Hi, we want a micro digital servo with metal gears, sold under our own name to people who fly small model aeroplanes and are tired of stripped plastic gears. We have no factory, so a contractor will build it, 60,000 a year. It should leave there for no more than 5 dollars with lead and plug, and I'd like to be able to move the job to another contractor.

It has to drop into the usual panel cut-out of 23.2 x 12.2 mm, with at most 23 mm below the panel's top face and 14 mm above it. Two screws 27.5 mm apart hold it through our slip-in rubber grommets (3.9 mm neck, 2.4 mm entry, 2 mm groove). It must take our horns: 20-tooth spline, 4.8 mm across, M2 centre screw. People push those on with up to 45 N. It needs a three-core lead of at least 190 mm with a JR-type plug (2.54 mm pitch, 0.64 mm pins), and a spot for our label, at least 8 x 4.5 mm, that shows when it's mounted. Keep it under 14 g.

It runs straight off the receiver, 4.8 to 6 V. At 6 V I want 0.265 N m at stall and 460 degrees a second, drawing no more than 1.44 W when it runs free. It should hold 0.9 kg on a 10 mm horn without trouble; stalls are short. Normal pulses of 1.1 to 1.9 ms should swing it 40 degrees each way, with no more than 2 degrees of play at the horn. It's for dry-weather flying, so it needn't be waterproof.

**Design reasoning**

**1. What the load and the cut-out leave us**

- The steady load is 0.9 kg × 9.81 × 10 mm = 88 N mm, a third of the 265 N mm stall. I size the steel for stall and the heat for the steady load.
- At stall a 10 mm horn pulls sideways with 265 / 10 = 26.5 N.
- The body is 22.5 x 11.5 mm at its upper seam. Mould draft widens it to 22.7 x 11.7 mm at the lower seam, which leaves 0.24 mm a side in the cut-out.

**2. Getting 203 to 1 into a body this narrow**

I choose a brushed motor, 10 x 8 x 12 mm, stalling at 2.3 N mm on 4.8 V, so 2.9 N mm on 6 V. It is a stock type and cheaper than a brushless motor with its extra electronics.

- Four spur stages of 7:30, 8:32, 9:31 and 9:31 give 203:1.
- Three stages would need 5.9:1 each. With 7-tooth pinions of module 0.3, that means 41-tooth wheels about 12.6 mm across, wider than the cut-out.
- Stall needs 265 / (2.9 × 203) = 45% efficiency, or 82% per mesh.
- For 460 degrees a second the motor must turn at 15,600 rpm. It runs free at about 18,250 rpm on 6 V, so gear drag at the motor may reach 2.9 × (1 − 15,600 / 18,250) = 0.42 N mm.

**3. Two gear axes instead of four**

Three compound gears on axles of their own, in a row, would put the output 5.55 + 3 × 6.0 = 23.55 mm from the motor, longer than the cut-out. So gears A and C share a fixed pin, and gear B runs on the output's own spindle. The output is then 11.55 mm from the motor.

The motor stands upright, since lying down it would need an angle drive. Its flats matter: a round 10 mm can on this axis would reach 11.2 mm from the body's centre, where the inner wall is at about 10.5 mm.

**4. One hob for every tooth**

All eight gears have module 0.3. A finer module would run more smoothly in the early stages, but would need a second hob. The price aim decides for one. Pinions are shifted out by 0.5 module to strengthen their few teeth, and wheels are shifted in.

Compound gears are made in two pieces. On a one-piece gear, a 10 mm hob cutting 0.63 mm deep would need √(5² − 4.37²) = 2.4 mm to run out beside the wheel, and neighbouring wheels are only 0.3 to 0.35 mm apart. So each wheel is pressed onto its pinion, up to the teeth.

Each wheel has four windows, which take 0.5 g off the three together. With solid wheels and 1.3 mm cores in the lead, the servo would weigh about 14.8 g, 0.8 g over the limit. The windows leave 0.8 mm of brass round the seat. If that presses with 200 MPa at a friction of 0.15, wheel C's seat holds 0.15 × 200 × π × 2.2² / 2 × 1.0 = 230 N mm; stall brings it 265 × 9 / 31 / 0.82 = 94 N mm.

Tooth load per millimetre of width at stall sets widths and materials:

| Wheel | Load, N/mm | Width, mm | Wheel / driving pinion |
|---|---|---|---|
| A | 3 | 0.8 | brass / brass |
| B | 7 | 1.0 | brass / brass |
| C | 14 | 1.4 | brass / 42CrMo4 |
| Output | 25 | 2.25 | 42CrMo4 / case-hardened 16MnCr5 |

**5. Keeping the gear pin upright**

The last mesh pushes with 265 / 4.65 / cos 20° = 61 N, about 5.4 mm above the deck. If the deck alone held the 1.2 mm pin, about 280 N mm would remain after the opposing push on wheel C. Even over the seat's full 2.5 mm that is 6 × 280 / (1.2 × 2.5²) = 224 MPa, too much for glass-filled nylon. So the top cover holds the pin's upper end.

**6. One ball bearing, and a collar that takes the thumb**

An MR85 bearing (5 x 8 x 2 mm) carries the output near the horn. Teeth and horn together can load it with 37 + 36 = 73 N, less a little for gear B's push on the spindle. The lower end sees at most 24 + 9 = 33 N, so a second ball bearing isn't worth its price: a 2.95 mm steel collar runs in a 3.0 mm bore in the deck, at 33 / (2.95 × 0.8) = 14 MPa.

The collar also stands on that bore's floor. Fitting a horn presses 45 N / 3.7 mm² = 12 MPa there. The output has 0.1 mm of play under the bearing. Its journal slides in the inner ring, with no shoulder above, so the push doesn't go through the balls.

**7. Knowing the angle, and stopping at the end**

The potentiometer sits directly on the spindle, so gear play doesn't falsify its reading. A flat presses into its rotor and fits one way only. Its track covers 210 degrees; the stops stand 90 degrees each way.

A steel pin in the output gear meets two nylon ribs. They overlap by only 0.7 mm, because the bearing has to pass the ribs. Stall there gives 265 / 4.4 = 60 N on a projected 0.79 mm², 76 MPa once the rib has bedded to the round pin, and more before. The controller therefore stays 2 degrees off, and the stop serves only a horn turned by hand.

**8. A case open at both ends**

Gears go in from above, motor and potentiometer from below. That calls for a middle case with a deck, and two covers. All three bores in the deck are formed together, and so are the bearing seat and upper pin seat in the top cover. This keeps the last gears at their 6.0 mm centres.

The case is PA6-GF30, with walls mostly 0.8 mm thick. They thin to about 0.6 mm behind the lead and beside wheel B, which is 9.9 mm across, and to 0.4 mm at the bottom cover's peg grooves.

**9. Board and lead**

An upright board has no room beside a 10 mm motor, so it lies flat under it. Motor tabs and potentiometer legs solder straight in, which saves wires. The lead leaves at the lower seam, where a rib of the middle case and a ridge of the bottom cover squeeze its 1.0 mm cores by 0.25 mm.

Folded down outside a plain wall, the lead would make 22.7 + 1.0 = 23.7 mm, too long for the 23.2 mm cut-out. So the bottom cover's end wall stands back to 10.5 mm from the body's centre, and the lead folds down into the channel this leaves. Body and lead then measure 11.4 + 10.5 + 1.0 = 22.9 mm.

**Making 60,000 a year**

- Case parts: injection moulded, with draft and no side cores.
- Wheels: blanked from brass strip with their windows, reamed, hobbed.
- Pinions: turned from bar, bores sized, hobbed; only C is case-hardened.
- Output gear: turned in one piece with its spline, then broached, drilled, hobbed and nickel-plated.
- Spindle: headed from wire, hardened, ground.
- Board: etched, placed and reflowed. Label: die-cut.
- Bought: motor, potentiometer, bearing, gear pin, stop pin, screws, lead, plug and contacts. Most are ordinary types; the potentiometer must fit the deck's hook windows.

**Putting it together**

1. Press wheels onto pinions, the motor pinion onto its shaft, and the stop pin into the output gear.
2. Press the gear pin into the deck; glue the motor in from below.
3. Stand the spindle in the deck, add gears A, B and C, and grease them.
4. Mesh the output gear and press it onto the spindle, with an anvil under the spindle.
5. Press the bearing into the top cover by its outer ring; fit the cover.
6. Centre the potentiometer and snap it in from below.
7. Fit the programmed board, with lead and plug already on, and solder it.
8. Fit the bottom cover, four long screws and the label.

For service, the four screws free both covers. Output gear, spindle and all three compound gears then lift out together, since the spindle's collar catches wheel A from below.

**Check against the brief**

- Cut-out: met by the body, 22.7 x 11.7 mm at the widest. To be tried with the lead folded down into its channel, 22.9 mm long; if the fold bulges, the channel must be deeper. The cut-out leaves 0.3 mm for the fold, so the lead must be held flat while the servo drops in.
- Below and above the panel: met, 20.2 mm of 23 with screw heads, and 12.2 mm of 14 plus the grommets' lower flange, which may be up to 1.8 mm thick.
- Grommets, spline, M2 screw and plug: met, with 3.9 mm holes and 2.4 mm entries, 27.5 mm apart in 2 mm tabs; 20 teeth on 4.8 mm; M2, 4 mm deep; 2.54 mm pitch for 0.64 mm pins. The grommets' flanges are to be tested: there are 2.5 mm from the hole's centre to the body.
- Lead: met, 215 mm for 190. Label: met, 9 x 5.2 mm for 8 x 4.5, on the top face.
- Mass: not shown yet; I estimate 13.8 g against 14 g. The pieces come to about 12.5 g and the lead to 1.0 g, of which 0.47 g is copper and 0.56 g insulation; I allow 0.3 g for the board's components, solder, glue and grease. Only 0.2 g is to spare and the bought parts' masses are estimates, so a complete servo must be weighed before release.
- 45 N push: met, 12 MPa on the deck. A 5 mm strip of it, built into the walls and narrowed to 3.3 mm by the hook windows, bends at 6 × 45 × 9.9 / 8 / (3.3 × 1.2²) = 70 MPa; moist PA6-GF30 breaks at about 110.
- Stall torque: to be tested; it needs 45% efficiency.
- Stripped teeth: met at stall. With a form factor of 4, roots see 25 / 0.3 × 4 = 333 MPa in steel and 187 in brass, which yield at about 800 and 400. Crashes are to be tested.
- Speed: to be tested; it depends on the drag budget.
- Free-running power: to be tested. At 15,600 rpm the winding takes about 0.2 A, or 1.2 W.
- 4.8 to 6 V: motor and board are chosen for it; to be tested at both ends.
- Steady 0.9 kg: not met until the output gear's teeth are surface-hardened, as said below; then to be tested for heat, about (0.98 / 3)² × 6.1 = 0.65 W in the winding.
- Swing: met, 40 degrees each way, with 88 available.
- Play: to be tested; I estimate 1.6 degrees.
- Dry weather: met; there are no seals, so water will get in.
- Another contractor: to be tested; a second source must match the potentiometer.
- Price: not costed; parts and labour must be quoted against the 5 dollars before release. One hob, one ball bearing, a brushed motor and direct soldering serve it.

Still open: at stall the last gear flanks see an estimated 1,650 MPa and will bed in, so stall is no steady load. Even the steady load gives 1,650 / √3 = 950 MPa, and the output gear's tempered steel endures about 750. Its teeth must be surface-hardened before release. The controller must be programmed to cut the drive to a third after 2 s of it. There is no brake and no fuse; the powered motor holds the load.

design.py (build123d, millimetres) builds the pieces and their assembly, and ends with product, the parts list, where each made piece names the folder of its shop programs. Its other words: bodies: what moves as one, the first standing still; joins: how the copies of a body hold; joints: a tree, each at 0 in the pose drawn; stops: copies that meet at the end of a range; couples: gears, screws, belts and cables; cables: drawn only; order: each copy with the way it comes from, and how far; show: about six seconds of the product at work; yearly: how many are made in a year; spec: the ratings, loads, sizes and flows of such a product; drives: what moves each axis; tools: tool points with their payload; tolerances: datums, sizes and fits that matter, by piece. Part 1 of 2:

FILE: design.py
"""Micro digital servo with metal gears: one output axis, four spur stages, potentiometer feedback."""
import math

from build123d import *


ON = (Align.CENTER, Align.CENTER, Align.MIN)
UNDER = (Align.CENTER, Align.CENTER, Align.MAX)
SIDES = (-1, 1)

# ---- Case, outside
BODY_L, BODY_W, CORNER_R = 22.5, 11.5, 1.0
HEAD_PROUD, BOTTOM_H, MIDDLE_H, TOP_H = 0.4, 5.8, 12.5, 5.9
Z_MIDDLE = HEAD_PROUD + BOTTOM_H  # lower seam
Z_TOP = Z_MIDDLE + MIDDLE_H  # upper seam: heights in the top cover and the gear train count from here
DRAFT, BOTTOM_DRAFT = 0.5, 1.5
FLARE = MIDDLE_H * math.tan(math.radians(DRAFT))  # the middle case widens by its draft toward the lower seam
EDGE_R, SMALL_R, TOP_CHAMFER, SEAM = 0.35, 0.15, 0.3, 0.1
OUTPUT_Y = 5.35
TAB_Z, TAB_T, TAB_SPAN = 1.5, 2.0, 31.5
MOUNT_PITCH, MOUNT_D, MOUNT_SLOT = 27.5, 3.9, 2.4
RIB_X, RIB_W, RIB_H, RIB_SPAN = 4.95, 1.5, 0.9, 26.4
TURRET_D, TURRET_Z, LOBE_D, LOBE_BLEND = 11.46, 9.4, 6.1, 0.5
RING_D, RING_Z, SHAFT_HOLE_D = 9.2, 10.6, 5.2
BOSS_D, BRIDGE_W, BRIDGE_Z = 2.6, 2.5, 10.25
LABEL_W, LABEL_L, LABEL_R, LABEL_T, LABEL_Y, LABEL_GAP = 9.0, 5.2, 0.9, 0.2, -7.2, 0.1
RECESS_X, RECESS_Y, RECESS_H, RECESS_R = 3.3, 8.75, 0.7, 1.0
SCREW_X, SCREW_Y, HEAD_D = 4.35, 9.85, 2.1
SCREWS = [(sx * SCREW_X, sy * SCREW_Y) for sy in SIDES for sx in SIDES]

# ---- Gear train: pinion's and wheel's teeth from the motor to the output, 203 to 1 in all
STAGE_1, STAGE_2, STAGE_3, STAGE_4 = (7, 30), (8, 32), (9, 31), (9, 31)
MODULE = 0.3
PRESSURE_ANGLE, SHIFT, BACKLASH = 20, 0.5, 0.015  # pinions are shifted out, wheels in
TOPPING = 0.09  # off a pinion's tip diameter, to leave a land
PIN_Y = OUTPUT_Y - MODULE * sum(STAGE_4) / 2
MOTOR_Y = PIN_Y - MODULE * sum(STAGE_1) / 2
WELL_Z, WELL_D, WELL_SLOT = -0.4, 9.7, 3.6  # the well in the deck in which the gears stand
PIN_D, PIN_L, PIN_Z = 1.2, 12.0, -2.9
RUN_FIT, SLIP_FIT, LIGHT_PRESS, PRESS_FIT, HEAVY_PRESS = 0.03, 0.015, 0.015, 0.02, 0.03  # in metal
MOULD_FIT, LOCATE_FIT, SEAT_FIT, CRUSH = 0.1, 0.02, 0.05, 0.04  # in nylon: a loose fit, a bore that centres, the bearing's seat, a crush rib
LEAD_IN, MOUTH, BREAK, SPIGOT_TAPER = 0.3, 0.2, 0.1, 0.08  # chamfers: shaft ends and seats, short bores, thin walls, a spigot's lead-in across
END_PLAY, GEAR_B_PLAY, OUTPUT_PLAY = 0.2, 0.15, 0.1  # of gears A and C under the cover, gear B on the spindle, the output under its bearing
SPINDLE_HOLE_D, SPINDLE_GRIP, SPINDLE_END = 1.5, 2.0, -4.1  # its hole in the output gear, and its lower end
SPINDLE_PILOT_D, CHIP_ROOM, SPINDLE_LEAD = 1.4, 0.3, 0.45  # the far end of that hole stays as drilled, and the spindle's lead-in clears it
SPINDLE_D = SPINDLE_HOLE_D + PRESS_FIT
FLAT_AT, FLAT_L = 0.5, 2.0  # the flat that turns the potentiometer
COLLAR_BORE, COLLAR_Z, COLLAR_L, TAIL_HOLE_D = 3.0, -1.5, 1.0, 1.7  # the spindle's collar runs in the deck and stands on the floor of its bore
COLLAR_D = COLLAR_BORE - 0.05  # the mould's core pin is ground to suit at the trial
# Compound gears: the pinion's foot, the wheel's underside and width, the pinion's top, its bore, the wheel's bore and its interference
GEAR_A = dict(wheel=STAGE_1, pinion=STAGE_2, foot=WELL_Z, z=-0.3, width=0.8, top=2.0, bore=PIN_D + RUN_FIT, seat=2.0, press=PRESS_FIT)
GEAR_B = dict(wheel=STAGE_2, pinion=STAGE_3, foot=COLLAR_Z + COLLAR_L, z=0.8, width=1.0, top=3.7, bore=SPINDLE_D + RUN_FIT, seat=2.2, press=PRESS_FIT)
GEAR_C = dict(wheel=STAGE_3, pinion=STAGE_4, foot=GEAR_A["top"], z=2.1, width=1.4, top=6.5, bore=PIN_D + RUN_FIT, seat=2.2, press=HEAVY_PRESS)
MOTOR_PINION_Z, MOTOR_PINION_L = -0.45, 1.5
WINDOW_HUB, WINDOW_RIM, SPOKE_W, WINDOW_R = 0.8, 0.7, 1.0, 0.25  # brass left round a wheel's seat, under its teeth and between its four windows
KNURL = 0.015  # knurls are drawn plain, at their mean diameter; their crests stand 0.15 over the drilled or moulded hole

# ---- Output gear
OUT_WHEEL_Z, OUT_WHEEL_W, HUB_D = GEAR_B["top"] + GEAR_B_PLAY, 2.25, 5.6
BEARING_BORE, BEARING_D, BEARING_W, BEARING_Z = 5.0, 8.0, 2.0, 7.8  # MR85
JOURNAL_D, HUB_Z, SPINDLE_TOP = BEARING_BORE - SLIP_FIT, BEARING_Z - OUTPUT_PLAY, OUT_WHEEL_Z + SPINDLE_GRIP
RACE_D, RACE_GAP, RELIEF_D, RELIEF_H = 5.9, 0.05, 7.2, 0.1
SPLINE_TEETH, SPLINE_D, SPLINE_ROOT_D, SPLINE_TOP, SPLINE_CHAMFER = 20, 4.8, 4.3, 13.7, 0.3  # 20-tooth micro servo spline
SPLINE_ANGLE, SPLINE_LAND = 90, 0.12  # its V gaps and their floor: tooth and gap are equal at half depth
NECK_D, NECK_W = 4.2, 0.5
HORN_THREAD, HORN_PITCH, HORN_SINK_D = 2.0, 0.4, 2.5  # M2
HORN_DEPTH, HORN_DRILL_DEPTH = 4.0, 5.0
STOP_D, STOP_L, STOP_REACH, STOP_Z, STOP_CHAMFER, TRAVEL = 1.2, 4.0, 4.8, 6.8, 0.05, 90

# ---- Case, inside
WALL, ROOF, FLOOR, DECK_T, ROOM_R, INSIDE_R = 0.8, 0.95, 0.8, 1.2, 0.4, 0.25
POST_R, SCREW_D, SCREW_L, SCREW_PITCH, SCREW_HOLE_D, PILOT_D, PILOT_DEPTH = 1.5, 1.2, 21.0, 0.3, 1.3, 1.0, 4.4
SCREW_MOUTH_D = 1.55  # the middle case's holes widen downward
POST_X, POST_Y = SCREW_X - POST_R, SCREW_Y - POST_R
TURRET_ROOM_D, LOBE_ROOM_D, PIN_BOSS_D, PIN_HOLE_TOP = 10.0, 4.5, 2.7, 9.6
WHEEL_ROOM_D, WHEEL_ROOM_H = 10.25, 2.3  # the walls give way to wheel B
STOP_RIB_L, STOP_RIB_GAP, STOP_RIB_BORE = 1.8, 0.2, 8.06
LIP_T, LIP_H, LIP_GAP, SIDE_LIPS = 0.8, 0.6, 0.05, [(-8.2, -3.6), (6.8, 8.2)]
PARTITION_T, MOTOR_RIB_X, MOTOR_RIB_W, MOTOR_GAP = 1.0, 1.8, 0.8, 0.05
GUIDE_D, GUIDE_H = 4.6, 1.1  # boss under the deck that holds the spindle's collar and centres the potentiometer
CRUSH_Y, CRUSH_W, CRUSH_TIP = (2.4, 7.0), 0.8, 0.3  # ribs that pinch the potentiometer's sides
PEG_X, PEG_Y, PEG_D, PEG_L, PEG_BACK = 5.1, (-1.7, CRUSH_Y[1]), 1.2, 1.8, 5.3  # pegs that guide the board and locate the bottom cover
PEGS = [(side * PEG_X, y) for side in SIDES for y in PEG_Y]
LEDGE_X, POST_GAP = 4.0, 0.2  # the ledges over the board, and the room under it

# ---- Motor, potentiometer and board
MOTOR_D, MOTOR_AF, MOTOR_L, BELL_L, MOTOR_SHAFT_D = 10.0, 8.0, 12.0, 2.0, 1.0
MOTOR_BOSS_D, MOTOR_BOSS_H, REAR_BOSS_D, REAR_BOSS_H = 3.5, 0.6, 3.0, 0.5
MOTOR_TAB_X, MOTOR_TAB_W, METAL_T, TAIL = 3.1, 0.9, 0.25, 0.6
POT_W, POT_L, POT_H, POT_CORNER = 7.2, 8.6, 3.0, 1.3
POT_HUB_D, POT_DISC_D, POT_DISC_T, POT_GAP = 3.6, 6.0, 0.6, 0.05
POT_LEG_Y, POT_LEG_PITCH, POT_LEG_W, POT_BLADE_W, POT_BLADE_L = -3.9, 2.0, 0.6, 1.4, 8.0
HOOK_X, HOOK_T, HOOK_W, HOOK_BARB, HOOK_H, HOOK_PLAY = 4.5, 0.5, 1.6, 0.35, 0.6, 0.1
BOARD_W, BOARD_L, BOARD_T, BOARD_CORNER = 9.7, 19.5, 0.8, 1.9
MOTOR_HOLE_D, POT_HOLE_D, LEAD_HOLE_D, LEAD_PAD_Y, BOARD_NOTCH_D = 1.2, 0.9, 0.5, 8.7, PEG_D + MOULD_FIT
Z_DECK = Z_TOP - DECK_T  # the deck's underside

# ---- Lead and plug
CORE_D, LEAD_ROOM, NOTCH_W = 1.0, 1.3, 3.2  # LEAD_ROOM is the height between the board and the lower seam
LEAD_Y, LEAD_WALL = 10.5, 0.6  # the folded lead lies outside LEAD_Y, and the end wall stands back behind it
GRIP_W, GRIP_H = 0.4, 0.25  # ridge in the notch that bites into the lead's insulation
Z_BOARD = Z_MIDDLE - LEAD_ROOM  # the board's upper side, on which the lead lies
Z_LEAD = Z_BOARD + CORE_D / 2
PLUG_W, PLUG_L, PLUG_H, PLUG_PITCH, PLUG_KEY = 7.8, 13.2, 2.6, 2.54, 0.5  # JR servo plug
PLUG_MOUTH, PLUG_FRONT, WINDOW_FROM, WINDOW_TO = 1.2, 0.8, 3.2, 8.8
CELL, LATCH_W, LATCH_BARB, SOCKET, SOCKET_L, SOCKET_BORE, CRIMP_L = 1.7, 1.1, 0.4, 1.6, 4.2, 0.7, 5.6
PLUG_AT, PLUG_TURN = (10.2, 18.8, PLUG_H / 2), 38
# The middle core of the 215 mm lead: x, y, z, and the ribbon's roll (0 flat, 90 on edge)
LEAD_WAY = [(1.1, 13.9, 5.1, 25), (3.8, 15.4, 4.6, 55), (6.9, 16.9, 5.4, 75), (10.6, 19.8, 6.9, 90), (13.1, 23.5, 8.4, 90), (13.5, 28.6, 9.7, 90),
            (12.4, 36.0, 10.5, 90), (10.6, 42.4, 10.7, 90), (7.3, 47.3, 10.6, 90), (2.8, 50.0, 10.5, 90), (-2.1, 49.3, 10.2, 90), (-5.4, 45.4, 10.0, 90),
            (-6.7, 38.8, 9.6, 90), (-5.7, 31.1, 9.4, 90), (-2.9, 24.9, 9.5, 90), (1.4, 21.7, 9.7, 90), (5.6, 22.5, 9.9, 90), (8.2, 26.2, 9.9, 90),
            (9.5, 32.5, 9.5, 90), (8.9, 40.1, 8.4, 90), (6.2, 46.6, 7.0, 90), (2.0, 49.8, 6.4, 90), (-2.3, 48.4, 6.1, 90), (-4.3, 42.9, 5.9, 90),
            (-3.9, 35.7, 5.9, 90), (-1.2, 30.4, 5.9, 90), (3.2, 29.8, 5.4, 90), (6.4, 33.5, 4.0, 90), (8.7, 40.0, 2.5, 90), (9.4, 47.5, 2.0, 90),
            (7.4, 53.8, 2.0, 90), (2.5, 56.4, 2.0, 90), (-2.5, 54.2, 2.0, 90), (-5.2, 48.2, 2.0, 90), (-5.3, 41.0, 1.9, 70), (-2.7, 35.4, 1.6, 30)]


def mirrored(x, y):
    """Four places, symmetric about both centre lines."""
    return [(sx * x, sy * y) for sx in SIDES for sy in SIDES]


def top_rim(part):
    return part.faces().sort_by(Axis.Z)[-1].outer_wire().edges()


def pad(outline, height, edge=SMALL_R):
    """A drafted pad on a sketch, with its top edge rounded."""
    with BuildPart(mode=Mode.PRIVATE) as part:
        extrude(outline.sketch, height, taper=DRAFT)
        fillet(top_rim(part), edge)
    return part.part


def root_edges(part, z):
    """Where pads or holes meet the largest level face at z."""
    face = part.faces().filter_by(Plane.XY).filter_by_position(Axis.Z, z - 0.01, z + 0.01).sort_by(SortBy.AREA)[-1]
    return [edge for wire in face.inner_wires() for edge in wire.edges()]


def tip_d(teeth, shift):
    return MODULE * (teeth + 2 + 2 * shift) - (TOPPING if shift > 0 else 0)


def gear_outline(teeth, shift):
    """Involute spur teeth with round roots, the first of them on +x."""
    alpha = math.radians(PRESSURE_ANGLE)
    tip, base, root = tip_d(teeth, shift) / 2, MODULE * teeth / 2 * math.cos(alpha), MODULE * (teeth / 2 - 1.25 + shift)
    thickness = MODULE * (math.pi / 2 + 2 * shift * math.tan(alpha)) - BACKLASH

    def flank(r, middle, side):
        roll = math.acos(min(base / r, 1))
        half = thickness / (MODULE * teeth) + math.tan(alpha) - alpha - math.tan(roll) + roll
        return Vector(r, 0).rotate(Axis.Z, middle + side * math.degrees(half))

    pitch = 360 / teeth
    radii = [base + (tip - base) * k / 4 for k in range(5)]
    with BuildSketch(mode=Mode.PRIVATE) as outline:
        with BuildLine():
            for middle in (k * pitch for k in range(teeth)):
                for side in SIDES:
                    Spline([flank(r, middle, side) for r in radii])
                ThreePointArc(flank(tip, middle, -1), Vector(tip, 0).rotate(Axis.Z, middle), flank(tip, middle, 1))
                ThreePointArc(flank(base, middle, 1), Vector(root, 0).rotate(Axis.Z, middle + pitch / 2), flank(base, middle + pitch, -1))
        make_face()
    return outline.sketch


def spline_gap():
    """The corners of the spline's gap on +x, clockwise; its flanks run on past the teeth's tips."""
    depth = (SPLINE_D - SPLINE_ROOT_D) / 2
    mouth = SPLINE_LAND / 2 + depth * math.tan(math.radians(SPLINE_ANGLE / 2))
    return [(SPLINE_D / 2, -mouth), (SPLINE_ROOT_D / 2, -SPLINE_LAND / 2), (SPLINE_ROOT_D / 2, SPLINE_LAND / 2), (SPLINE_D / 2, mouth)]


def room_outline(flare=0.0):
    """The inside of the case at a seam."""
    with BuildSketch(mode=Mode.PRIVATE) as outline:
        RectangleRounded(BODY_W + 2 * (flare - WALL), BODY_L + 2 * (flare - WALL), ROOM_R + flare)
    return outline.sketch


def corner_outline(x, y, r, rows=SIDES):
    """Blocks in the corners of the case, from x and y outward into the walls."""
    wide, long = BODY_W / 2 - WALL / 3 - x, BODY_L / 2 - WALL / 3 - y
    with BuildSketch(mode=Mode.PRIVATE) as outline:
        with Locations(*[(sx * (x + wide / 2), sy * (y + long / 2)) for sx in SIDES for sy in rows]):
            Rectangle(wide, long)
        by_reach = outline.vertices().group_by(lambda v: abs(v.X) + abs(v.Y))
        fillet(by_reach[0], r)
        fillet(outline.vertices().group_by(lambda v: abs(v.X) + abs(v.Y))[-1], CORNER_R - WALL / 3)
    return outline.sketch


def lead_outline(width, start, depth):
    """A block at the lead's end of the case, from start outward."""
    with BuildSketch(mode=Mode.PRIVATE) as outline:
        with Locations((0, start + depth / 2)):
            Rectangle(width, depth)
    return outline.sketch


def tapered(outline, z, height, angle=DRAFT, edge=0.0):
    """An outline, laid at z and drawn up (or down, if height is negative); a positive angle narrows it on its way, and edge rounds its far end."""
    way = (0, 0, math.copysign(1, height))
    solids = []
    for face in (Pos(0, 0, z) * outline).faces():
        prism = Solid.extrude(face, (0, 0, height))
        prism = prism.draft(prism.faces().filter_by(Plane.XY, reverse=True), Plane((0, 0, z), z_dir=way), angle)
        solids.append(prism.fillet(edge, prism.faces().sort_by(Axis((0, 0, 0), way))[-1].edges()) if edge else prism)
    return solids


# ---- Case


def turret_outline():
    """The turret round the output, and the lobe over the gear pin, blended into it."""
    with BuildSketch(mode=Mode.PRIVATE) as outline:
        with Locations((0, OUTPUT_Y)):
            Circle(TURRET_D / 2)
        with Locations((0, (OUTPUT_Y + PIN_Y) / 2)):
            SlotCenterToCenter(OUTPUT_Y - PIN_Y, LOBE_D, rotation=90)
        fillet(outline.vertices().filter_by_position(Axis.Y, PIN_Y + LOBE_BLEND, OUTPUT_Y - LOBE_BLEND), LOBE_BLEND)
    return outline.sketch


def turret():
    """Turret and lobe with their blend into the cover's top, ring, boss and bridge."""
    with BuildPart() as part:
        add(tapered(turret_outline(), TAB_Z, TURRET_Z - TAB_Z, edge=SMALL_R))
        with BuildSketch(Plane.XY.offset(TOP_H)):
            Rectangle(2 * BODY_W, 2 * BODY_L)
        extrude(amount=-ROOF)
        fillet(root_edges(part, TOP_H), SMALL_R)
        with BuildSketch(Plane.XY.offset(TURRET_Z), mode=Mode.PRIVATE) as ring:
            with Locations((0, OUTPUT_Y)):
                Circle(RING_D / 2)
        add(pad(ring, RING_Z - TURRET_Z))
        fillet(root_edges(part, TURRET_Z), SMALL_R)
        with BuildSketch(Plane.XY.offset(TURRET_Z), mode=Mode.PRIVATE) as boss:
            with Locations((0, PIN_Y)):
                Circle(BOSS_D / 2)
        add(pad(boss, RING_Z - TURRET_Z))
        with BuildSketch(Plane.XY.offset(TURRET_Z), mode=Mode.PRIVATE) as bridge:
            with Locations((0, (OUTPUT_Y + PIN_Y) / 2)):
                Rectangle(BRIDGE_W, OUTPUT_Y - PIN_Y)
        add(pad(bridge, BRIDGE_Z - TURRET_Z))
        # The blend ends at the cover's chamfer
        with BuildSketch(Plane.XY.offset(TAB_Z)):
            Rectangle(3 * BODY_W, 3 * BODY_L)
            RectangleRounded(BODY_W - 3 * TOP_CHAMFER, BODY_L - 3 * TOP_CHAMFER, CORNER_R, mode=Mode.SUBTRACT)
        extrude(amount=TOP_H + SMALL_R - TAB_Z, mode=Mode.SUBTRACT)
        add(tapered(turret_outline(), TAB_Z, TOP_H + SMALL_R - TAB_Z))
    return part.part


def top_skin():
    """The top cover's outside: gear box, tabs, ribs, turret and label recess."""
    with BuildPart() as skin:
        with BuildSketch():
            RectangleRounded(BODY_W, BODY_L, CORNER_R)
        extrude(amount=TAB_Z)
        with BuildSketch(Plane.XY.offset(TAB_Z)):
            RectangleRounded(BODY_W, BODY_L, CORNER_R)
        extrude(amount=TOP_H - TAB_Z, taper=DRAFT)
        chamfer(top_rim(skin), TOP_CHAMFER)
        # Tabs, with mounting holes that are open to the ends
        with BuildSketch(mode=Mode.PRIVATE) as tabs:
            RectangleRounded(BODY_W, TAB_SPAN, CORNER_R)
            with Locations(*[(0, side * MOUNT_PITCH / 2) for side in SIDES]):
                Circle(MOUNT_D / 2, mode=Mode.SUBTRACT)
            with Locations(*[(0, side * TAB_SPAN / 2) for side in SIDES]):
                Rectangle(MOUNT_SLOT, MOUNT_D, mode=Mode.SUBTRACT)
        add(tapered(tabs.sketch, TAB_Z, TAB_T, edge=SMALL_R))
        for side in SIDES:
            with BuildSketch(Plane.XY.offset(TAB_Z + TAB_T - SMALL_R), mode=Mode.PRIVATE) as rib:
                with Locations((side * RIB_X, 0)):
                    SlotOverall(RIB_SPAN, RIB_W, rotation=90)
            add(pad(rib, RIB_H + SMALL_R))
        add(turret())
        with BuildSketch(Plane.XY.offset(TOP_H)):
            with Locations((0, LABEL_Y)):
                RectangleRounded(LABEL_W + 2 * LABEL_GAP, LABEL_L + 2 * LABEL_GAP, LABEL_R + LABEL_GAP)
        extrude(amount=-LABEL_T, mode=Mode.SUBTRACT)
    return skin.part


def make_top_cover():
    skin = top_skin()
    thrust_z = GEAR_C["top"] + END_PLAY
    rib_z = OUT_WHEEL_Z + OUT_WHEEL_W + STOP_RIB_GAP
    with BuildPart() as cover:
        add(skin)
        # Rooms for the reduction gears, the output wheel and the last pinion
        add(tapered(room_outline(), 0, TOP_H - ROOF, edge=INSIDE_R), mode=Mode.SUBTRACT)
        add(tapered(corner_outline(POST_X, POST_Y, POST_R), 0, TOP_H - ROOF, -DRAFT))
        for y, d, height in ((OUTPUT_Y, WHEEL_ROOM_D, WHEEL_ROOM_H), (OUTPUT_Y, TURRET_ROOM_D, BEARING_Z), (PIN_Y, LOBE_ROOM_D, thrust_z)):
            with Locations((0, y)):
                Cone(d / 2, d / 2 - height * math.tan(math.radians(DRAFT)), height, align=ON, mode=Mode.SUBTRACT)
        # The lobe is cored out round the boss of the gear pin, flush with the drafted room below, so that the core draws freely
        with BuildSketch(Plane.XY.offset(thrust_z)):
            with Locations((0, PIN_Y)):
                Circle(LOBE_ROOM_D / 2 - thrust_z * math.tan(math.radians(DRAFT)))
                Circle(PIN_BOSS_D / 2, mode=Mode.SUBTRACT)
                Rectangle(LOBE_D, LOBE_D, align=(Align.CENTER, Align.MIN), mode=Mode.SUBTRACT)
        extrude(amount=TURRET_Z - WALL - thrust_z, mode=Mode.SUBTRACT)
        # Seat of the MR85 bearing, with a shoulder for its outer ring alone
        seat = (BEARING_D - SEAT_FIT) / 2
        with Locations((0, OUTPUT_Y, BEARING_Z)):
            Cylinder(seat, BEARING_W, align=ON, mode=Mode.SUBTRACT)
            Cylinder(RELIEF_D / 2, BEARING_W + RELIEF_H, align=ON, mode=Mode.SUBTRACT)
            Cylinder(SHAFT_HOLE_D / 2, RING_Z - BEARING_Z, align=ON, mode=Mode.SUBTRACT)
            Cone(seat + MOUTH, seat, LEAD_IN, align=ON, mode=Mode.SUBTRACT)
        # Two ribs that the stop pin meets; they reach in as far as the bearing lets them
        with BuildSketch(Plane.XY.offset(rib_z)):
            with Locations((0, OUTPUT_Y)):
                Circle(TURRET_D / 2 - WALL / 2)
                Circle(STOP_RIB_BORE / 2, mode=Mode.SUBTRACT)
            with Locations((0, OUTPUT_Y - STOP_D / 2 - STOP_RIB_L / 2)):
                Rectangle(TURRET_D, STOP_RIB_L, mode=Mode.INTERSECT)
        extrude(amount=BEARING_Z + LEAD_IN - rib_z)
        # Upper seat of the gear pin
        with Locations((0, PIN_Y, thrust_z)):
            Cylinder((PIN_D + LOCATE_FIT) / 2, PIN_HOLE_TOP - thrust_z, align=ON, mode=Mode.SUBTRACT)
            Cone(PIN_D / 2 + MOUTH, PIN_D / 2, LEAD_IN, align=ON, mode=Mode.SUBTRACT)
        # Pilot holes of the case screws
        with Locations(*SCREWS):
            Cylinder(PILOT_D / 2, PILOT_DEPTH, align=ON, mode=Mode.SUBTRACT)
            Cone(SCREW_HOLE_D / 2, PILOT_D / 2, SCREW_PITCH, align=ON, mode=Mode.SUBTRACT)
    return cover.part


def post_outline(inner, outer, width, rows):
    """Ribs on both side walls, from inner to outer in x."""
    with BuildSketch(mode=Mode.PRIVATE) as outline:
        with Locations(*[(side * (inner + outer) / 2, y) for side in SIDES for y in rows]):
            Rectangle(outer - inner, width)
    return outline.sketch


def make_middle_case():
    deck, ledge = MIDDLE_H - DECK_T, Z_BOARD - Z_MIDDLE
    flat, in_wall = MOTOR_AF / 2 + MOTOR_GAP, (BODY_W - WALL) / 2
    lip_x, lip_y = (size / 2 - WALL - LIP_GAP - LIP_T / 2 for size in (BODY_W, BODY_L))
    with BuildPart() as case:
        with BuildSketch():
            RectangleRounded(BODY_W + 2 * FLARE, BODY_L + 2 * FLARE, CORNER_R + FLARE)
        extrude(amount=MIDDLE_H, taper=DRAFT)
        chamfer(case.faces().filter_by(Plane.XY).edges(), SEAM)
        # Lips that locate the top cover
        with BuildSketch(Plane.XY.offset(MIDDLE_H)):
            with Locations(*[(0, side * lip_y) for side in SIDES]):
                Rectangle(2 * (POST_X - SMALL_R), LIP_T)
            for start, end in SIDE_LIPS:
                with Locations(*[(side * lip_x, (start + end) / 2) for side in SIDES]):
                    Rectangle(LIP_T, end - start)
        extrude(amount=LIP_H)
        chamfer(case.edges().group_by(Axis.Z)[-1], SMALL_R)
        # Well for the first wheel and the spindle's collar
        with BuildSketch(Plane.XY.offset(MIDDLE_H)):
            with Locations((0, PIN_Y)):
                Circle(WELL_D / 2)
            with Locations((0, (OUTPUT_Y + PIN_Y) / 2)):
                SlotCenterToCenter(OUTPUT_Y - PIN_Y, WELL_SLOT, rotation=90)
        extrude(amount=WELL_Z, mode=Mode.SUBTRACT)
        # One room under the deck, hollowed for the motor's round sides, with screw posts at the lead's end
        add(tapered(room_outline(FLARE), 0, deck, edge=INSIDE_R), mode=Mode.SUBTRACT)
        add(tapered(Pos(0, MOTOR_Y) * motor_outline(MOTOR_GAP), deck, -deck, -DRAFT), mode=Mode.SUBTRACT)
        add(tapered(corner_outline(POST_X, POST_Y, POST_R, rows=[1]), 0, deck, -DRAFT))
        # A rib down the end wall reaches into the lead's notch and presses the lead onto the bottom cover's ridge
        add(tapered(lead_outline(NOTCH_W, LEAD_Y - LEAD_WALL, 2 * LEAD_WALL), deck, CORE_D - LEAD_ROOM - deck))
        # The motor's flats lie between a partition and two ribs
        with BuildSketch(mode=Mode.PRIVATE) as ribs:
            with Locations((0, MOTOR_Y + flat + PARTITION_T / 2)):
                Rectangle(2 * in_wall, PARTITION_T)
            with Locations(*[(side * MOTOR_RIB_X, MOTOR_Y - flat - MOTOR_RIB_W / 2) for side in SIDES]):
                Rectangle(MOTOR_RIB_W, MOTOR_RIB_W)
        add(tapered(ribs.sketch, deck, MOUTH - deck))
        # Four posts reach down to the board, which seats on their ends and is guided by their pegs
        add(tapered(post_outline(LEDGE_X - FLARE, in_wall, PEG_D + 2 * FLARE, PEG_Y), deck, -deck))
        extrude(post_outline(LEDGE_X, PEG_BACK, PEG_D, PEG_Y), ledge)
        with BuildPart(Plane.XY.offset(ledge)) as pegs:
            with Locations(*PEGS):
                Cylinder(PEG_D / 2, PEG_L, align=UNDER)
            chamfer(pegs.edges().group_by(Axis.Z)[0], LEAD_IN)
            Box(2 * PEG_BACK, BODY_L, PEG_L, align=UNDER, mode=Mode.INTERSECT)
        # Four crush ribs, ramped from below, pinch the potentiometer so that it can't turn
        crest = POT_W / 2 - CRUSH
        with BuildPart() as crush:
            with BuildSketch(Plane.XY.offset(deck)):
                for side in SIDES:
                    with Locations(*[(0, y) for y in CRUSH_Y]):
                        corners = [(crest, -CRUSH_TIP / 2), (LEDGE_X, -CRUSH_W / 2), (in_wall, -CRUSH_W / 2)]
                        Polygon(*[(side * x, side * y) for x, y in corners + [(x, -y) for x, y in corners[::-1]]], align=None)
            extrude(amount=-POT_H)
            chamfer(crush.edges().group_by(Axis.Z)[0].filter_by(lambda edge: abs(edge.center().X) < crest + CRUSH), LEAD_IN)
        # Bosses for the gear pin and the spindle
        with Locations((0, PIN_Y, deck)):
            Cylinder(PIN_BOSS_D / 2, FLOOR - PIN_Z - DECK_T, align=UNDER)
        with Locations((0, OUTPUT_Y, deck)):
            Cylinder(GUIDE_D / 2, GUIDE_H - LEAD_IN, align=UNDER)
        with Locations((0, OUTPUT_Y, deck - GUIDE_H)):
            Cone(GUIDE_D / 2 - LEAD_IN, GUIDE_D / 2, LEAD_IN, align=ON)
        # Bores for the gear pin, the spindle and the motor's boss
        with Locations((0, PIN_Y, MIDDLE_H + WELL_Z)):
            Cylinder(PIN_D / 2, WELL_Z - PIN_Z, align=UNDER, mode=Mode.SUBTRACT)
            Cone(PIN_D / 2, PIN_D / 2 + BREAK, MOUTH, align=UNDER, mode=Mode.SUBTRACT)
        with Locations((0, OUTPUT_Y, MIDDLE_H + WELL_Z)):
            Cylinder(TAIL_HOLE_D / 2, DECK_T + GUIDE_H, align=UNDER, mode=Mode.SUBTRACT)
            Cylinder(COLLAR_BORE / 2, WELL_Z - COLLAR_Z, align=UNDER, mode=Mode.SUBTRACT)
            Cone(COLLAR_BORE / 2, COLLAR_BORE / 2 + MOUTH, MOUTH, align=UNDER, mode=Mode.SUBTRACT)
        with Locations((0, MOTOR_Y, deck)):
            Cylinder((MOTOR_BOSS_D + LOCATE_FIT) / 2, DECK_T, align=ON, mode=Mode.SUBTRACT)
            Cone(MOTOR_BOSS_D / 2 + MOUTH, MOTOR_BOSS_D / 2, MOUTH, align=ON, mode=Mode.SUBTRACT)
        # Windows for the potentiometer's hooks
        window = HOOK_T + HOOK_BARB + 2 * HOOK_PLAY
        with Locations(*[(side * (HOOK_X - window / 2), OUTPUT_Y, deck) for side in SIDES]):
            Box(window, HOOK_W + MOULD_FIT, DECK_T, align=ON, mode=Mode.SUBTRACT)
        with Locations(*SCREWS):
            Cone(SCREW_MOUTH_D / 2, SCREW_HOLE_D / 2, MIDDLE_H, align=ON, mode=Mode.SUBTRACT)
    return case.part


def bottom_skin():
    """The bottom cover's outside, with a recess for a screw head in each corner."""
    with BuildPart() as skin:
        with BuildSketch(mode=Mode.PRIVATE) as rim:
            RectangleRounded(BODY_W + 2 * FLARE, BODY_L + 2 * FLARE, CORNER_R + FLARE)
        add(tapered(rim.sketch, BOTTOM_H, -BOTTOM_H, BOTTOM_DRAFT))
        fillet(skin.faces().sort_by(Axis.Z)[0].edges(), SMALL_R)
        with BuildSketch():
            with Locations(*mirrored(RECESS_X + HEAD_D, RECESS_Y + HEAD_D)):
                RectangleRounded(2 * HEAD_D, 2 * HEAD_D, RECESS_R)
        extrude(amount=RECESS_H, mode=Mode.SUBTRACT)
    return skin.part


def make_bottom_cover():
    skin = bottom_skin()
    with BuildPart() as cover:
        add(skin)
        # The room for the board; its floor steps up over the corner recesses, which carry the screw posts
        add(tapered(room_outline(FLARE), BOTTOM_H, FLOOR - BOTTOM_H, BOTTOM_DRAFT, INSIDE_R), mode=Mode.SUBTRACT)
        add(tapered(corner_outline(RECESS_X - FLOOR, RECESS_Y - FLOOR, RECESS_R + FLOOR), FLOOR, RECESS_H))
        # The posts end just under the board's corners: they catch it in a knock, and the screws can't press it
        post_top = Z_BOARD - BOARD_T - POST_GAP - HEAD_PROUD
        add(tapered(corner_outline(POST_X, POST_Y, POST_R), post_top, RECESS_H - post_top, -DRAFT))
        # Grooves in the side walls take the middle case's posts and pegs
        foot = Z_BOARD - PEG_L - MOUTH - HEAD_PROUD
        add(tapered(post_outline(LEDGE_X, PEG_BACK + LIP_GAP, PEG_D + 2 * LIP_GAP, PEG_Y), foot, BOTTOM_H - foot, -DRAFT), mode=Mode.SUBTRACT)
        # The walls give way to the motor's end bell
        extrude(Pos(0, MOTOR_Y, BOTTOM_H) * motor_outline(MOULD_FIT), Z_DECK - MOTOR_L - MOUTH - Z_MIDDLE, mode=Mode.SUBTRACT)
        # The end wall stands back behind a channel, into which the lead folds down to pass the panel's cut-out
        add(tapered(lead_outline(NOTCH_W + 2 * LEAD_WALL, LEAD_Y - LEAD_WALL, 2 * LEAD_WALL), FLOOR / 2, BOTTOM_H - FLOOR / 2))
        add(tapered(lead_outline(NOTCH_W + MOULD_FIT, LEAD_Y, 4 * WALL), BOTTOM_H, -BOTTOM_H, -DRAFT), mode=Mode.SUBTRACT)
        # The lead's notch, and the ridge that pinches the lead against the middle case
        with Locations((0, BODY_L / 2, BOTTOM_H)):
            Box(NOTCH_W, 4 * WALL, LEAD_ROOM, align=UNDER, mode=Mode.SUBTRACT)
        with Locations((0, LEAD_Y - LEAD_WALL / 2, BOTTOM_H - LEAD_ROOM)):
            Box(NOTCH_W, GRIP_W, GRIP_H, align=ON)
        with Locations(*SCREWS):
            Cylinder(SCREW_HOLE_D / 2, BOTTOM_H, align=ON, mode=Mode.SUBTRACT)
    return cover.part


def make_label():
    with BuildPart() as label:
        with BuildSketch():
            RectangleRounded(LABEL_W, LABEL_L, LABEL_R)
        extrude(amount=LABEL_T)
    return label.part


# ---- Gears


def wheel(gear):
    """The wheel of a compound gear, of hard-rolled brass, countersunk on the side where its pinion enters"""
    outline = gear_outline(gear["wheel"][1], -SHIFT)
    with BuildPart() as part:
        extrude(outline, gear["width"], dir=(0, 0, 1))
        # Four windows save weight
        with BuildSketch() as windows:
            Circle(MODULE * (gear["wheel"][1] / 2 - 1.25 - SHIFT) - WINDOW_RIM)
            Circle(gear["seat"] / 2 + WINDOW_HUB, mode=Mode.SUBTRACT)
            Rectangle(MODULE * gear["wheel"][1], SPOKE_W, mode=Mode.SUBTRACT)
            Rectangle(SPOKE_W, MODULE * gear["wheel"][1], mode=Mode.SUBTRACT)
            fillet(windows.vertices(), WINDOW_R)
        extrude(amount=gear["width"], mode=Mode.SUBTRACT)
        with Locations((0, 0, gear["width"])):
            CounterSinkHole(gear["seat"] / 2, gear["seat"] / 2 + MOUTH, counter_sink_angle=90)
    return part.part


def pinion(gear):
    """The pinion of a compound gear: its wheel is pressed onto the spigot, up to the teeth"""
    outline = gear_outline(gear["pinion"][0], SHIFT)
    spigot, length = gear["z"] + gear["width"] - gear["foot"], gear["top"] - gear["foot"]
    r = (gear["seat"] + gear["press"]) / 2
    with BuildPart() as part:
        with BuildSketch(Plane.XZ):
            Polygon((0, 0), (r - SPIGOT_TAPER, 0), (r, LEAD_IN), (r, spigot), (0, spigot), align=None)
        revolve(axis=Axis.Z)
        extrude(Plane.XY.offset(spigot) * outline, length - spigot, dir=(0, 0, 1))
        with Locations(-Plane.XY):
            CounterSinkHole(gear["bore"] / 2, gear["bore"] / 2 + BREAK, counter_sink_angle=90)
    return part.part


def make_wheel_a():
    return wheel(GEAR_A)


def make_wheel_b():
    return wheel(GEAR_B)


def make_wheel_c():
    return wheel(GEAR_C)


def make_pinion_a():
    return pinion(GEAR_A)


def make_pinion_b():
    return pinion(GEAR_B)


def make_pinion_c():
    return pinion(GEAR_C)


def make_motor_pinion():
    """Pressed onto the motor's shaft until the ram meets the shaft's end"""
    outline = gear_outline(STAGE_1[0], SHIFT)
    bore = MOTOR_SHAFT_D - LIGHT_PRESS
    with BuildPart() as part:
        extrude(outline, MOTOR_PINION_L, dir=(0, 0, 1))
        with Locations(-Plane.XY):
            CounterSinkHole(bore / 2, bore / 2 + BREAK, counter_sink_angle=90)
    return part.part


def spindle_profile():
    """Radius and height of the spindle's outline, from its lower end to its top."""
    r, collar_r, collar_top = SPINDLE_D / 2, COLLAR_D / 2, COLLAR_Z + COLLAR_L
    return [(r - LEAD_IN, SPINDLE_END), (r, SPINDLE_END + LEAD_IN), (r, COLLAR_Z), (collar_r - BREAK, COLLAR_Z), (collar_r, COLLAR_Z + BREAK),
            (collar_r, collar_top), (r, collar_top), (r, SPINDLE_TOP - SPINDLE_LEAD), (r - MOUTH, SPINDLE_TOP)]


def make_spindle():
    """Gear B's axle and the output's lower end: its collar is journal and thrust face in the deck, its flat turns the potentiometer"""
    with BuildPart() as spindle:
        with BuildSketch(Plane.XZ):
            Polygon((0, SPINDLE_END), *spindle_profile(), (0, SPINDLE_TOP), align=None)
        revolve(axis=Axis.Z)
        with Locations((FLAT_AT + SPINDLE_D / 2, 0, SPINDLE_END)):
            Box(SPINDLE_D, SPINDLE_D, FLAT_L, align=ON, mode=Mode.SUBTRACT)
    return spindle.part


def make_output_gear():
    outline = gear_outline(STAGE_4[1], -SHIFT)
    neck_z = BEARING_Z + BEARING_W
    with BuildPart() as gear:
        # Under the spline's blank: neck, journal that slides into the MR85 bearing, and hub
        with BuildSketch(Plane.XZ):
            Polygon((0, OUT_WHEEL_Z), (HUB_D / 2, OUT_WHEEL_Z), (HUB_D / 2, HUB_Z),
                    (JOURNAL_D / 2, HUB_Z), (JOURNAL_D / 2, neck_z - LEAD_IN), (SPLINE_D / 2, neck_z),
                    (NECK_D / 2, neck_z), (NECK_D / 2, neck_z + NECK_W), (SPLINE_D / 2, neck_z + NECK_W),
                    (SPLINE_D / 2, SPLINE_TOP - SPLINE_CHAMFER), (SPLINE_D / 2 - SPLINE_CHAMFER, SPLINE_TOP), (0, SPLINE_TOP), align=None)
        revolve(axis=Axis.Z)
        with BuildSketch(Plane.XY.offset(neck_z + NECK_W)):
            with PolarLocations(0, SPLINE_TEETH):
                Polygon(*spline_gap()[::-1], align=None)
        extrude(amount=SPLINE_TOP - neck_z, mode=Mode.SUBTRACT)
        # The wheel of the last stage
        extrude(Plane.XY.offset(OUT_WHEEL_Z) * outline, OUT_WHEEL_W, dir=(0, 0, 1))
        # M2 for the horn's screw
        with Locations((0, 0, SPLINE_TOP)):
            CounterSinkHole(HORN_THREAD / 2, HORN_SINK_D / 2, HORN_DEPTH, counter_sink_angle=90)
            Hole((HORN_THREAD - HORN_PITCH) / 2, HORN_DRILL_DEPTH)
        # The spindle is pressed in down to its hole's floor, and so is the stop pin
        with Locations(-Plane.XY.offset(OUT_WHEEL_Z)):
            CounterSinkHole(SPINDLE_HOLE_D / 2, SPINDLE_HOLE_D / 2 + BREAK, SPINDLE_GRIP - CHIP_ROOM, counter_sink_angle=90)
            Hole(SPINDLE_PILOT_D / 2, SPINDLE_GRIP)
        with Locations(Plane.YZ.offset(STOP_REACH - STOP_L)):
            with Locations((0, STOP_Z)):
                Cylinder(STOP_D / 2, STOP_L, align=ON, mode=Mode.SUBTRACT)
    return gear.part


# ---- Bought parts


def dowel(d, length, foot, top):
    """A pin with chamfered ends."""
    with BuildPart() as pin:
        Cylinder(d / 2, length, align=ON)
        chamfer(pin.edges().sort_by(Axis.Z)[0], foot)
        chamfer(top_rim(pin), top)
    return pin.part


def make_gear_pin():
    """Ground, with a knurled foot for the deck"""
    with BuildPart() as pin:
        add(dowel(PIN_D, PIN_L, MOUTH, LEAD_IN))
        with Locations((0, 0, LEAD_IN)):
            Cylinder((PIN_D + KNURL) / 2, WELL_Z - PIN_Z - 2 * LEAD_IN, align=ON)
    return pin.part


def make_stop_pin():
    """Its square end, at z = 0, meets the cover's ribs"""
    return dowel(STOP_D + KNURL, STOP_L, STOP_CHAMFER, MOUTH)


def pointed(width, top, foot):
    """The corners of a flat solder pin that points down, across and along it."""
    return [(-width / 2, top), (-width / 2, foot + TAIL), (-BREAK, foot), (BREAK, foot), (width / 2, foot + TAIL), (width / 2, top)]


def ring(bore, d):
    with BuildPart() as part:
        Cylinder(d / 2, BEARING_W, align=ON)
        Cylinder(bore / 2, BEARING_W, align=ON, mode=Mode.SUBTRACT)
        chamfer(part.edges().filter_by(GeomType.CIRCLE), RELIEF_H)
    return part.part


def make_bearing_inner_ring():
    return ring(BEARING_BORE, RACE_D)


def make_bearing_outer_ring():
    return ring(RACE_D + 2 * RACE_GAP, BEARING_D)


def make_case_screw():
    head_h = RECESS_H + HEAD_PROUD
    with BuildPart() as screw:
        Cylinder(HEAD_D / 2, head_h, align=ON)
        fillet(screw.edges().sort_by(Axis.Z)[-1], head_h / 2)
        Cylinder(SCREW_D / 2, SCREW_L, align=UNDER)
        chamfer(screw.edges().sort_by(Axis.Z)[0], SCREW_PITCH)
        # Cross recess
        with BuildSketch(Plane.XY.offset(head_h)):
            Rectangle(SCREW_D, SCREW_PITCH)
            Rectangle(SCREW_PITCH, SCREW_D)
        extrude(amount=-head_h / 2, mode=Mode.SUBTRACT)
    return screw.part


def motor_outline(gap=0.0):
    with BuildSketch(mode=Mode.PRIVATE) as outline:
        Circle(MOTOR_D / 2 + gap)
        Rectangle(2 * MOTOR_D, MOTOR_AF + 2 * gap, mode=Mode.INTERSECT)
    return outline.sketch


def make_motor():
    """Can and front bearing; z = 0 is the front face"""
    with BuildPart() as can:
        extrude(motor_outline(), BELL_L - MOTOR_L)
        fillet(top_rim(can), EDGE_R)
        Cylinder(MOTOR_BOSS_D / 2, MOTOR_BOSS_H, align=ON)
        Cylinder((MOTOR_SHAFT_D + RUN_FIT) / 2, 2 * MOTOR_L, mode=Mode.SUBTRACT)
    return can.part


def make_motor_end_bell():
    """Brush holder, rear bearing and the two solder tabs"""
    with BuildPart() as bell:
        extrude(Plane.XY.offset(-MOTOR_L) * motor_outline(), BELL_L)
        with Locations((0, 0, -MOTOR_L)):
            Cylinder(REAR_BOSS_D / 2, REAR_BOSS_H, align=UNDER)
            Cylinder((MOTOR_SHAFT_D + RUN_FIT) / 2, BELL_L, align=ON, mode=Mode.SUBTRACT)
        with BuildSketch(*[Plane.YZ.offset(side * MOTOR_TAB_X) for side in SIDES]):
            Polygon(*pointed(MOTOR_TAB_W, -MOTOR_L, Z_BOARD - BOARD_T - TAIL - Z_DECK), align=None)
        extrude(amount=METAL_T / 2, both=True)
    return bell.part


def make_motor_rotor():
    """The shaft, which ends flush with its pinion"""
    end = DECK_T + MOTOR_PINION_Z + MOTOR_PINION_L
    with BuildPart() as shaft:
        with Locations((0, 0, end)):
            Cylinder(MOTOR_SHAFT_D / 2, end + MOTOR_L - RUN_FIT, align=UNDER)
        chamfer(top_rim(shaft), MOUTH)
    return shaft.part


def make_potentiometer():
    """Body with two hooks and three legs; z = 0 is its top face"""
    with BuildPart() as pot:
        with BuildSketch() as outline:
            Rectangle(POT_W, POT_L)
            chamfer(outline.vertices().group_by(Axis.Y)[-1], POT_CORNER)
        extrude(amount=-POT_H)
        with BuildSketch(Plane.XZ):
            Polygon((POT_W / 2, -POT_H), (HOOK_X, -POT_H), (HOOK_X, DECK_T + HOOK_PLAY), (HOOK_X + HOOK_BARB, DECK_T + HOOK_PLAY),
                    (HOOK_X - HOOK_T / 2, DECK_T + HOOK_H), (HOOK_X - HOOK_T, DECK_T + HOOK_H), (HOOK_X - HOOK_T, HOOK_T - POT_H), (POT_W / 2, HOOK_T - POT_H), align=None)
            mirror(about=Plane.YZ)
        extrude(amount=HOOK_W / 2, both=True)
        Cylinder((GUIDE_D + MOULD_FIT) / 2, POT_H, align=UNDER, mode=Mode.SUBTRACT)
        with Locations((0, 0, -GUIDE_H - POT_GAP)):
            Cylinder(POT_HUB_D / 2 + POT_GAP, POT_H, align=UNDER, mode=Mode.SUBTRACT)
            Cylinder(POT_DISC_D / 2 + POT_GAP, POT_DISC_T + 2 * POT_GAP, align=UNDER, mode=Mode.SUBTRACT)
        # Each leg is a stiff blade that ends in a pointed pin
        with BuildSketch(Plane.XZ.offset(-POT_LEG_Y)):
            with Locations(*[(k * POT_LEG_PITCH, 0) for k in (-1, 0, 1)]):
                Polygon(*pointed(POT_BLADE_W, -POT_H, -POT_H - POT_BLADE_L), align=None)
                Polygon(*pointed(POT_LEG_W, -POT_H, Z_BOARD - BOARD_T - TAIL - Z_DECK), align=None)
        extrude(amount=METAL_T / 2, both=True)
    return pot.part


def make_potentiometer_rotor():
    """Wiper disc and hub; its D-shaped hole takes the spindle one way only, and without play"""
    top = -GUIDE_H - 2 * POT_GAP
    with BuildPart() as rotor:
        with Locations((0, 0, top)):
            Cylinder(POT_HUB_D / 2, POT_H + top, align=UNDER)
            Cylinder(POT_DISC_D / 2, POT_DISC_T, align=UNDER)
        with BuildSketch():
            Circle(SPINDLE_HOLE_D / 2)
            with Locations((FLAT_AT - PRESS_FIT / 2, 0)):
                Rectangle(POT_HUB_D, POT_HUB_D, align=(Align.MIN, Align.CENTER), mode=Mode.SUBTRACT)
        extrude(amount=-POT_H, mode=Mode.SUBTRACT)
        chamfer(root_edges(rotor, top), LEAD_IN)
    return rotor.part

def make_plug_housing():
    """The mating face is at y = 0, and the lead enters from +y."""
    cells = [k * PLUG_PITCH for k in (-1, 0, 1)]
    latch_tip = PLUG_FRONT + SOCKET_L
    with BuildPart() as plug:
        Box(PLUG_W, PLUG_L, PLUG_H, align=(Align.CENTER, Align.MIN, Align.CENTER))
        chamfer(plug.edges().filter_by(Axis.Y).group_by(Axis.Z)[0], PLUG_KEY)
        with Locations(*[(x, PLUG_FRONT, 0) for x in cells]):
            Box(PLUG_MOUTH, PLUG_FRONT, PLUG_MOUTH, align=(Align.CENTER, Align.MAX, Align.CENTER), mode=Mode.SUBTRACT)
            Box(CELL, PLUG_L, CELL, align=(Align.CENTER, Align.MIN, Align.CENTER), mode=Mode.SUBTRACT)
        chamfer([edge for mouth in plug.faces().sort_by(Axis.Y)[0].inner_wires() for edge in mouth.edges()], MOUTH)
        with Locations(*[(x, WINDOW_FROM, 0) for x in cells]):
            Box(CELL, WINDOW_TO - WINDOW_FROM, PLUG_H, align=(Align.CENTER, Align.MIN, Align.MIN), mode=Mode.SUBTRACT)
        # In each window a latch drops behind the contact's socket
        with BuildSketch(*[Plane.YZ.offset(x) for x in cells]):
            Polygon((latch_tip, CELL / 2 - LATCH_BARB), (latch_tip + 3 * LATCH_BARB, CELL / 2), (WINDOW_TO, CELL / 2), (WINDOW_TO, PLUG_H / 2), (latch_tip, PLUG_H / 2), align=None)
        extrude(amount=LATCH_W / 2, both=True)
    return plug.part


def make_plug_contact():
    """A socket for a 0.64 square pin, and the trough that is crimped round the core."""
    along = (Align.CENTER, Align.MIN, Align.CENTER)
    with BuildPart() as contact:
        Box(SOCKET, SOCKET_L + CRIMP_L, SOCKET, align=along)
        Box(SOCKET_BORE, SOCKET_L, SOCKET_BORE, align=along, mode=Mode.SUBTRACT)
        with Locations((0, SOCKET_L, 0)):
            Box(CORE_D, CRIMP_L, CORE_D, align=along, mode=Mode.SUBTRACT)
            Box(SOCKET, CRIMP_L, SOCKET, align=(Align.CENTER, Align.MIN, Align.MIN), mode=Mode.SUBTRACT)
    return contact.part


# ---- Board

MOTOR_PADS = [(side * MOTOR_TAB_X, MOTOR_Y) for side in SIDES]
POT_PADS = [(k * POT_LEG_PITCH, OUTPUT_Y + POT_LEG_Y) for k in (-1, 0, 1)]
LEAD_PADS = [(k * CORE_D, LEAD_PAD_Y) for k in (-1, 0, 1)]


def make_board():
    """Controller, regulator and H-bridge; it is fitted with controller and bridge downward"""
    with BuildPart() as board:
        with BuildSketch() as outline:
            Rectangle(BOARD_W, BOARD_L)
            chamfer(outline.vertices(), BOARD_CORNER)
            for pads, d in ((MOTOR_PADS, MOTOR_HOLE_D), (POT_PADS, POT_HOLE_D), (LEAD_PADS, LEAD_HOLE_D), (PEGS, BOARD_NOTCH_D)):
                with Locations(*pads):
                    Circle(d / 2, mode=Mode.SUBTRACT)
        extrude(amount=BOARD_T)
    return board.part


# ---- Places

PLUG_PLACE = Location(PLUG_AT, (0, 0, PLUG_TURN))


def on_axis(y, z, turn=0):
    """A place on one of the three upright axes, z above the upper seam."""
    return Location((0, y, Z_TOP + z), (0, 0, turn))


def gap_toward(angle, stage):
    """The turn that points a gap of the stage's wheel at its pinion."""
    return angle + 180 / stage[1]


def core_way(k):
    """Core k of the lead (-1 brown, 0 red, 1 orange), from its pad on the board into its contact."""
    spine = [Vector(0, BODY_L / 2, Z_LEAD), *(Vector(row[:3]) for row in LEAD_WAY), (PLUG_PLACE * Pos(0, PLUG_L, 0)).position]
    loops = []
    for before, here, after, row in zip(spine, spine[1:], spine[2:], LEAD_WAY):
        heading = ((here - before).normalized() + (after - here).normalized()).normalized()
        across = heading.cross(Vector(0, 0, 1)).normalized().rotate(Axis((0, 0, 0), heading), row[3])
        loops.append((here + across * k * CORE_D, heading))
    out, into = Vector(0, 1, 0), Vector(0, -1, 0).rotate(Axis.Z, PLUG_TURN)
    case = [(Vector(k * CORE_D, y, Z_LEAD), out) for y in (LEAD_PAD_Y, BODY_L / 2 + FLARE)]
    plug = [((PLUG_PLACE * Pos(-k * PLUG_PITCH, y, 0)).position, into) for y in (PLUG_L, WINDOW_TO - CORE_D)]
    return [["case", [round(v, 2) for v in at], [round(v, 3) for v in way]] for at, way in case + loops + plug]


if __name__ == "__main__":
    case_screw, plug_contact = make_case_screw(), make_plug_contact()
    assembly = Compound(children=[
        Location((0, 0, Z_MIDDLE)) * make_middle_case(),  # Middle case-1
        Location((0, 0, Z_TOP)) * make_top_cover(),  # Top cover-1
        Location((0, 0, HEAD_PROUD)) * make_bottom_cover(),  # Bottom cover-1
        *[Location((x, y, HEAD_PROUD + RECESS_H), (180, 0, 0)) * case_screw for x, y in SCREWS],  # Case screw
        on_axis(LABEL_Y, TOP_H - LABEL_T) * make_label(),  # Label-1
        on_axis(MOTOR_Y, -DECK_T) * make_motor(),  # Motor-1
        on_axis(MOTOR_Y, -DECK_T) * make_motor_end_bell(),  # Motor end bell-1
        on_axis(MOTOR_Y, -DECK_T) * make_motor_rotor(),  # Motor rotor-1
        on_axis(MOTOR_Y, MOTOR_PINION_Z, 90) * make_motor_pinion(),  # Motor pinion-1
        on_axis(PIN_Y, PIN_Z) * make_gear_pin(),  # Gear pin-1
        on_axis(PIN_Y, GEAR_A["z"], gap_toward(-90, STAGE_1)) * make_wheel_a(),  # Wheel A-1
        on_axis(PIN_Y, GEAR_A["foot"], 90) * make_pinion_a(),  # Pinion A-1
        on_axis(OUTPUT_Y, GEAR_B["z"], gap_toward(-90, STAGE_2)) * make_wheel_b(),  # Wheel B-1
        on_axis(OUTPUT_Y, GEAR_B["foot"], -90) * make_pinion_b(),  # Pinion B-1
        on_axis(PIN_Y, GEAR_C["z"], gap_toward(90, STAGE_3)) * make_wheel_c(),  # Wheel C-1
        on_axis(PIN_Y, GEAR_C["foot"], 90) * make_pinion_c(),  # Pinion C-1
        on_axis(OUTPUT_Y, 0, 90) * make_spindle(),  # Spindle-1
        on_axis(OUTPUT_Y, 0, 90) * make_output_gear(),  # Output gear-1
        Location((0, OUTPUT_Y + STOP_REACH, Z_TOP + STOP_Z), (90, 0, 0)) * make_stop_pin(),  # Stop pin-1
        on_axis(OUTPUT_Y, BEARING_Z) * make_bearing_inner_ring(),  # Bearing inner ring-1
        on_axis(OUTPUT_Y, BEARING_Z) * make_bearing_outer_ring(),  # Bearing outer ring-1
        on_axis(OUTPUT_Y, -DECK_T) * make_potentiometer(),  # Potentiometer-1
        on_axis(OUTPUT_Y, -DECK_T, 90) * make_potentiometer_rotor(),  # Potentiometer rotor-1
        Location((0, 0, Z_BOARD), (0, 180, 0)) * make_board(),  # Board-1
        PLUG_PLACE * make_plug_housing(),  # Plug housing-1
        *[PLUG_PLACE * Pos(k * PLUG_PITCH, PLUG_FRONT, 0) * plug_contact for k in (1, 0, -1)],  # Plug contact
    ])

UP, DOWN = [0, 0, 1], [0, 0, -1]
CASE_MATERIAL, CASE_FINISH = "PA6-GF30", "#34363a plastic"
MOTOR = "brushed DC motor 10 x 8 x 12 for 4.8 to 6 V, 6.1 ohm; at 4.8 V 14600 rpm, stall 2.3 mN m and 0.79 A"
POT = "servo potentiometer 5k, carbon track, two wipers, 210 degrees"
BEARING = "ball bearing MR85 5x8x2"
STALL_NM, SPEED = 0.265, 460
SWING = TRAVEL - 2  # the controller keeps off the stops
HORN_PUSH = 45  # newtons: a thumb that pushes a horn on


def hinge(name, y, z, **more):
    return {"name": name, "type": "hinge", "on": "case", "moves": name, "at": [0, y, Z_TOP + z], "axis": UP, **more}


def mesh(follows, drive, stage, between):
    return {"follows": follows, "drive": drive, "ratio": -stage[1] / stage[0], "between": between}


def held(d, z, band):
    """A round face about the piece's z axis that is held to a band."""
    return {"features": [{"at": [d / 2, 0, z], "size": band}]}


product = {
    "name": "Micro digital servo with metal gears",
    "yearly": 60000,
    "pieces": {
        "Top cover": {"folder": "top_cover", "material": CASE_MATERIAL, "finish": CASE_FINISH},
        "Middle case": {"folder": "middle_case", "material": CASE_MATERIAL, "finish": CASE_FINISH},
        "Bottom cover": {"folder": "bottom_cover", "material": CASE_MATERIAL, "finish": CASE_FINISH},
        "Label": {"folder": "label", "material": "PET", "finish": "#2a2b2f plastic"},
        "Output gear": {"folder": "output_gear", "material": "alloy steel 42CrMo4", "finish": "nickel"},  # tempered bar, about 30 HRC
        "Spindle": {"folder": "spindle", "material": "alloy steel 42CrMo4", "finish": "steel"},
        "Motor pinion": {"folder": "motor_pinion", "material": "brass C360", "finish": "brass"},
        **{f"Wheel {g}": {"folder": f"wheel_{g.lower()}", "material": "brass C260", "finish": "brass"} for g in "ABC"},
        "Pinion A": {"folder": "pinion_a", "material": "brass C360", "finish": "brass"},
        "Pinion B": {"folder": "pinion_b", "material": "alloy steel 42CrMo4", "finish": "steel"},
        "Pinion C": {"folder": "pinion_c", "material": "case-hardening steel 16MnCr5", "finish": "steel"},
        "Board": {"folder": "board", "material": "FR4", "finish": "green plastic"},
        "Case screw": {"bought": "pan head tapping screw 1.2 x 21, cross recess", "material": "steel", "finish": "blackened steel",
                       "threads": [{"male": True, "d": SCREW_D, "pitch": -SCREW_PITCH, "from": [0, 0, 5 - SCREW_L], "to": [0, 0, -SCREW_L]}]},
        "Gear pin": {"bought": "hardened and ground pin 1.2 x 12, one end knurled", "material": "steel", "finish": "steel"},
        "Stop pin": {"bought": "hardened knurled pin 1.2 x 4", "material": "steel", "finish": "steel"},
        "Bearing inner ring": {"bought": BEARING, "material": "steel", "finish": "steel", "grams": 0.1},
        "Bearing outer ring": {"bought": BEARING, "material": "steel", "finish": "steel", "grams": 0.2},
        "Motor": {"bought": MOTOR, "material": "steel", "finish": "zinc steel", "grams": 2.9},
        "Motor end bell": {"bought": MOTOR, "finish": "black plastic", "grams": 0.2},
        "Motor rotor": {"bought": MOTOR, "material": "steel", "finish": "steel", "grams": 0.09},
        "Potentiometer": {"bought": POT, "finish": "#3fae6a plastic", "grams": 0.35},
        "Potentiometer rotor": {"bought": POT, "finish": "black plastic", "grams": 0.05},
        "Plug housing": {"bought": "JR servo plug housing, 3-way, 2.54 pitch", "material": "PA6", "finish": "black plastic", "grams": 0.2},
        "Plug contact": {"bought": "crimp socket contact 2.54, 3 A, gold-plated", "material": "phosphor bronze", "finish": "gold", "grams": 0.05},
    },
    # These press fits alone carry the drive's torque; more interference would close the pinions' bores on their axles
    "tolerances": {
        **{f"Pinion {g}": held(gear["seat"] + gear["press"], gear["z"] - gear["foot"] + gear["width"] / 2, "js7") for g, gear in zip("ABC", (GEAR_A, GEAR_B, GEAR_C))},
        **{f"Wheel {g}": held(gear["seat"], gear["width"] / 2, "H6") for g, gear in zip("AB", (GEAR_A, GEAR_B))},
        "Motor pinion": held(MOTOR_SHAFT_D - LIGHT_PRESS, MOTOR_PINION_L / 2, "H6"),
    },
    "bodies": {
        "case": ["Middle case-1"],
        "output": ["Output gear-1", "Spindle-1", "Stop pin-1", "Bearing inner ring-1", "Potentiometer rotor-1"],
        "gear c": ["Wheel C-1", "Pinion C-1"],
        "gear b": ["Wheel B-1", "Pinion B-1"],
        "gear a": ["Wheel A-1", "Pinion A-1"],
        "rotor": ["Motor rotor-1", "Motor pinion-1"],
    },
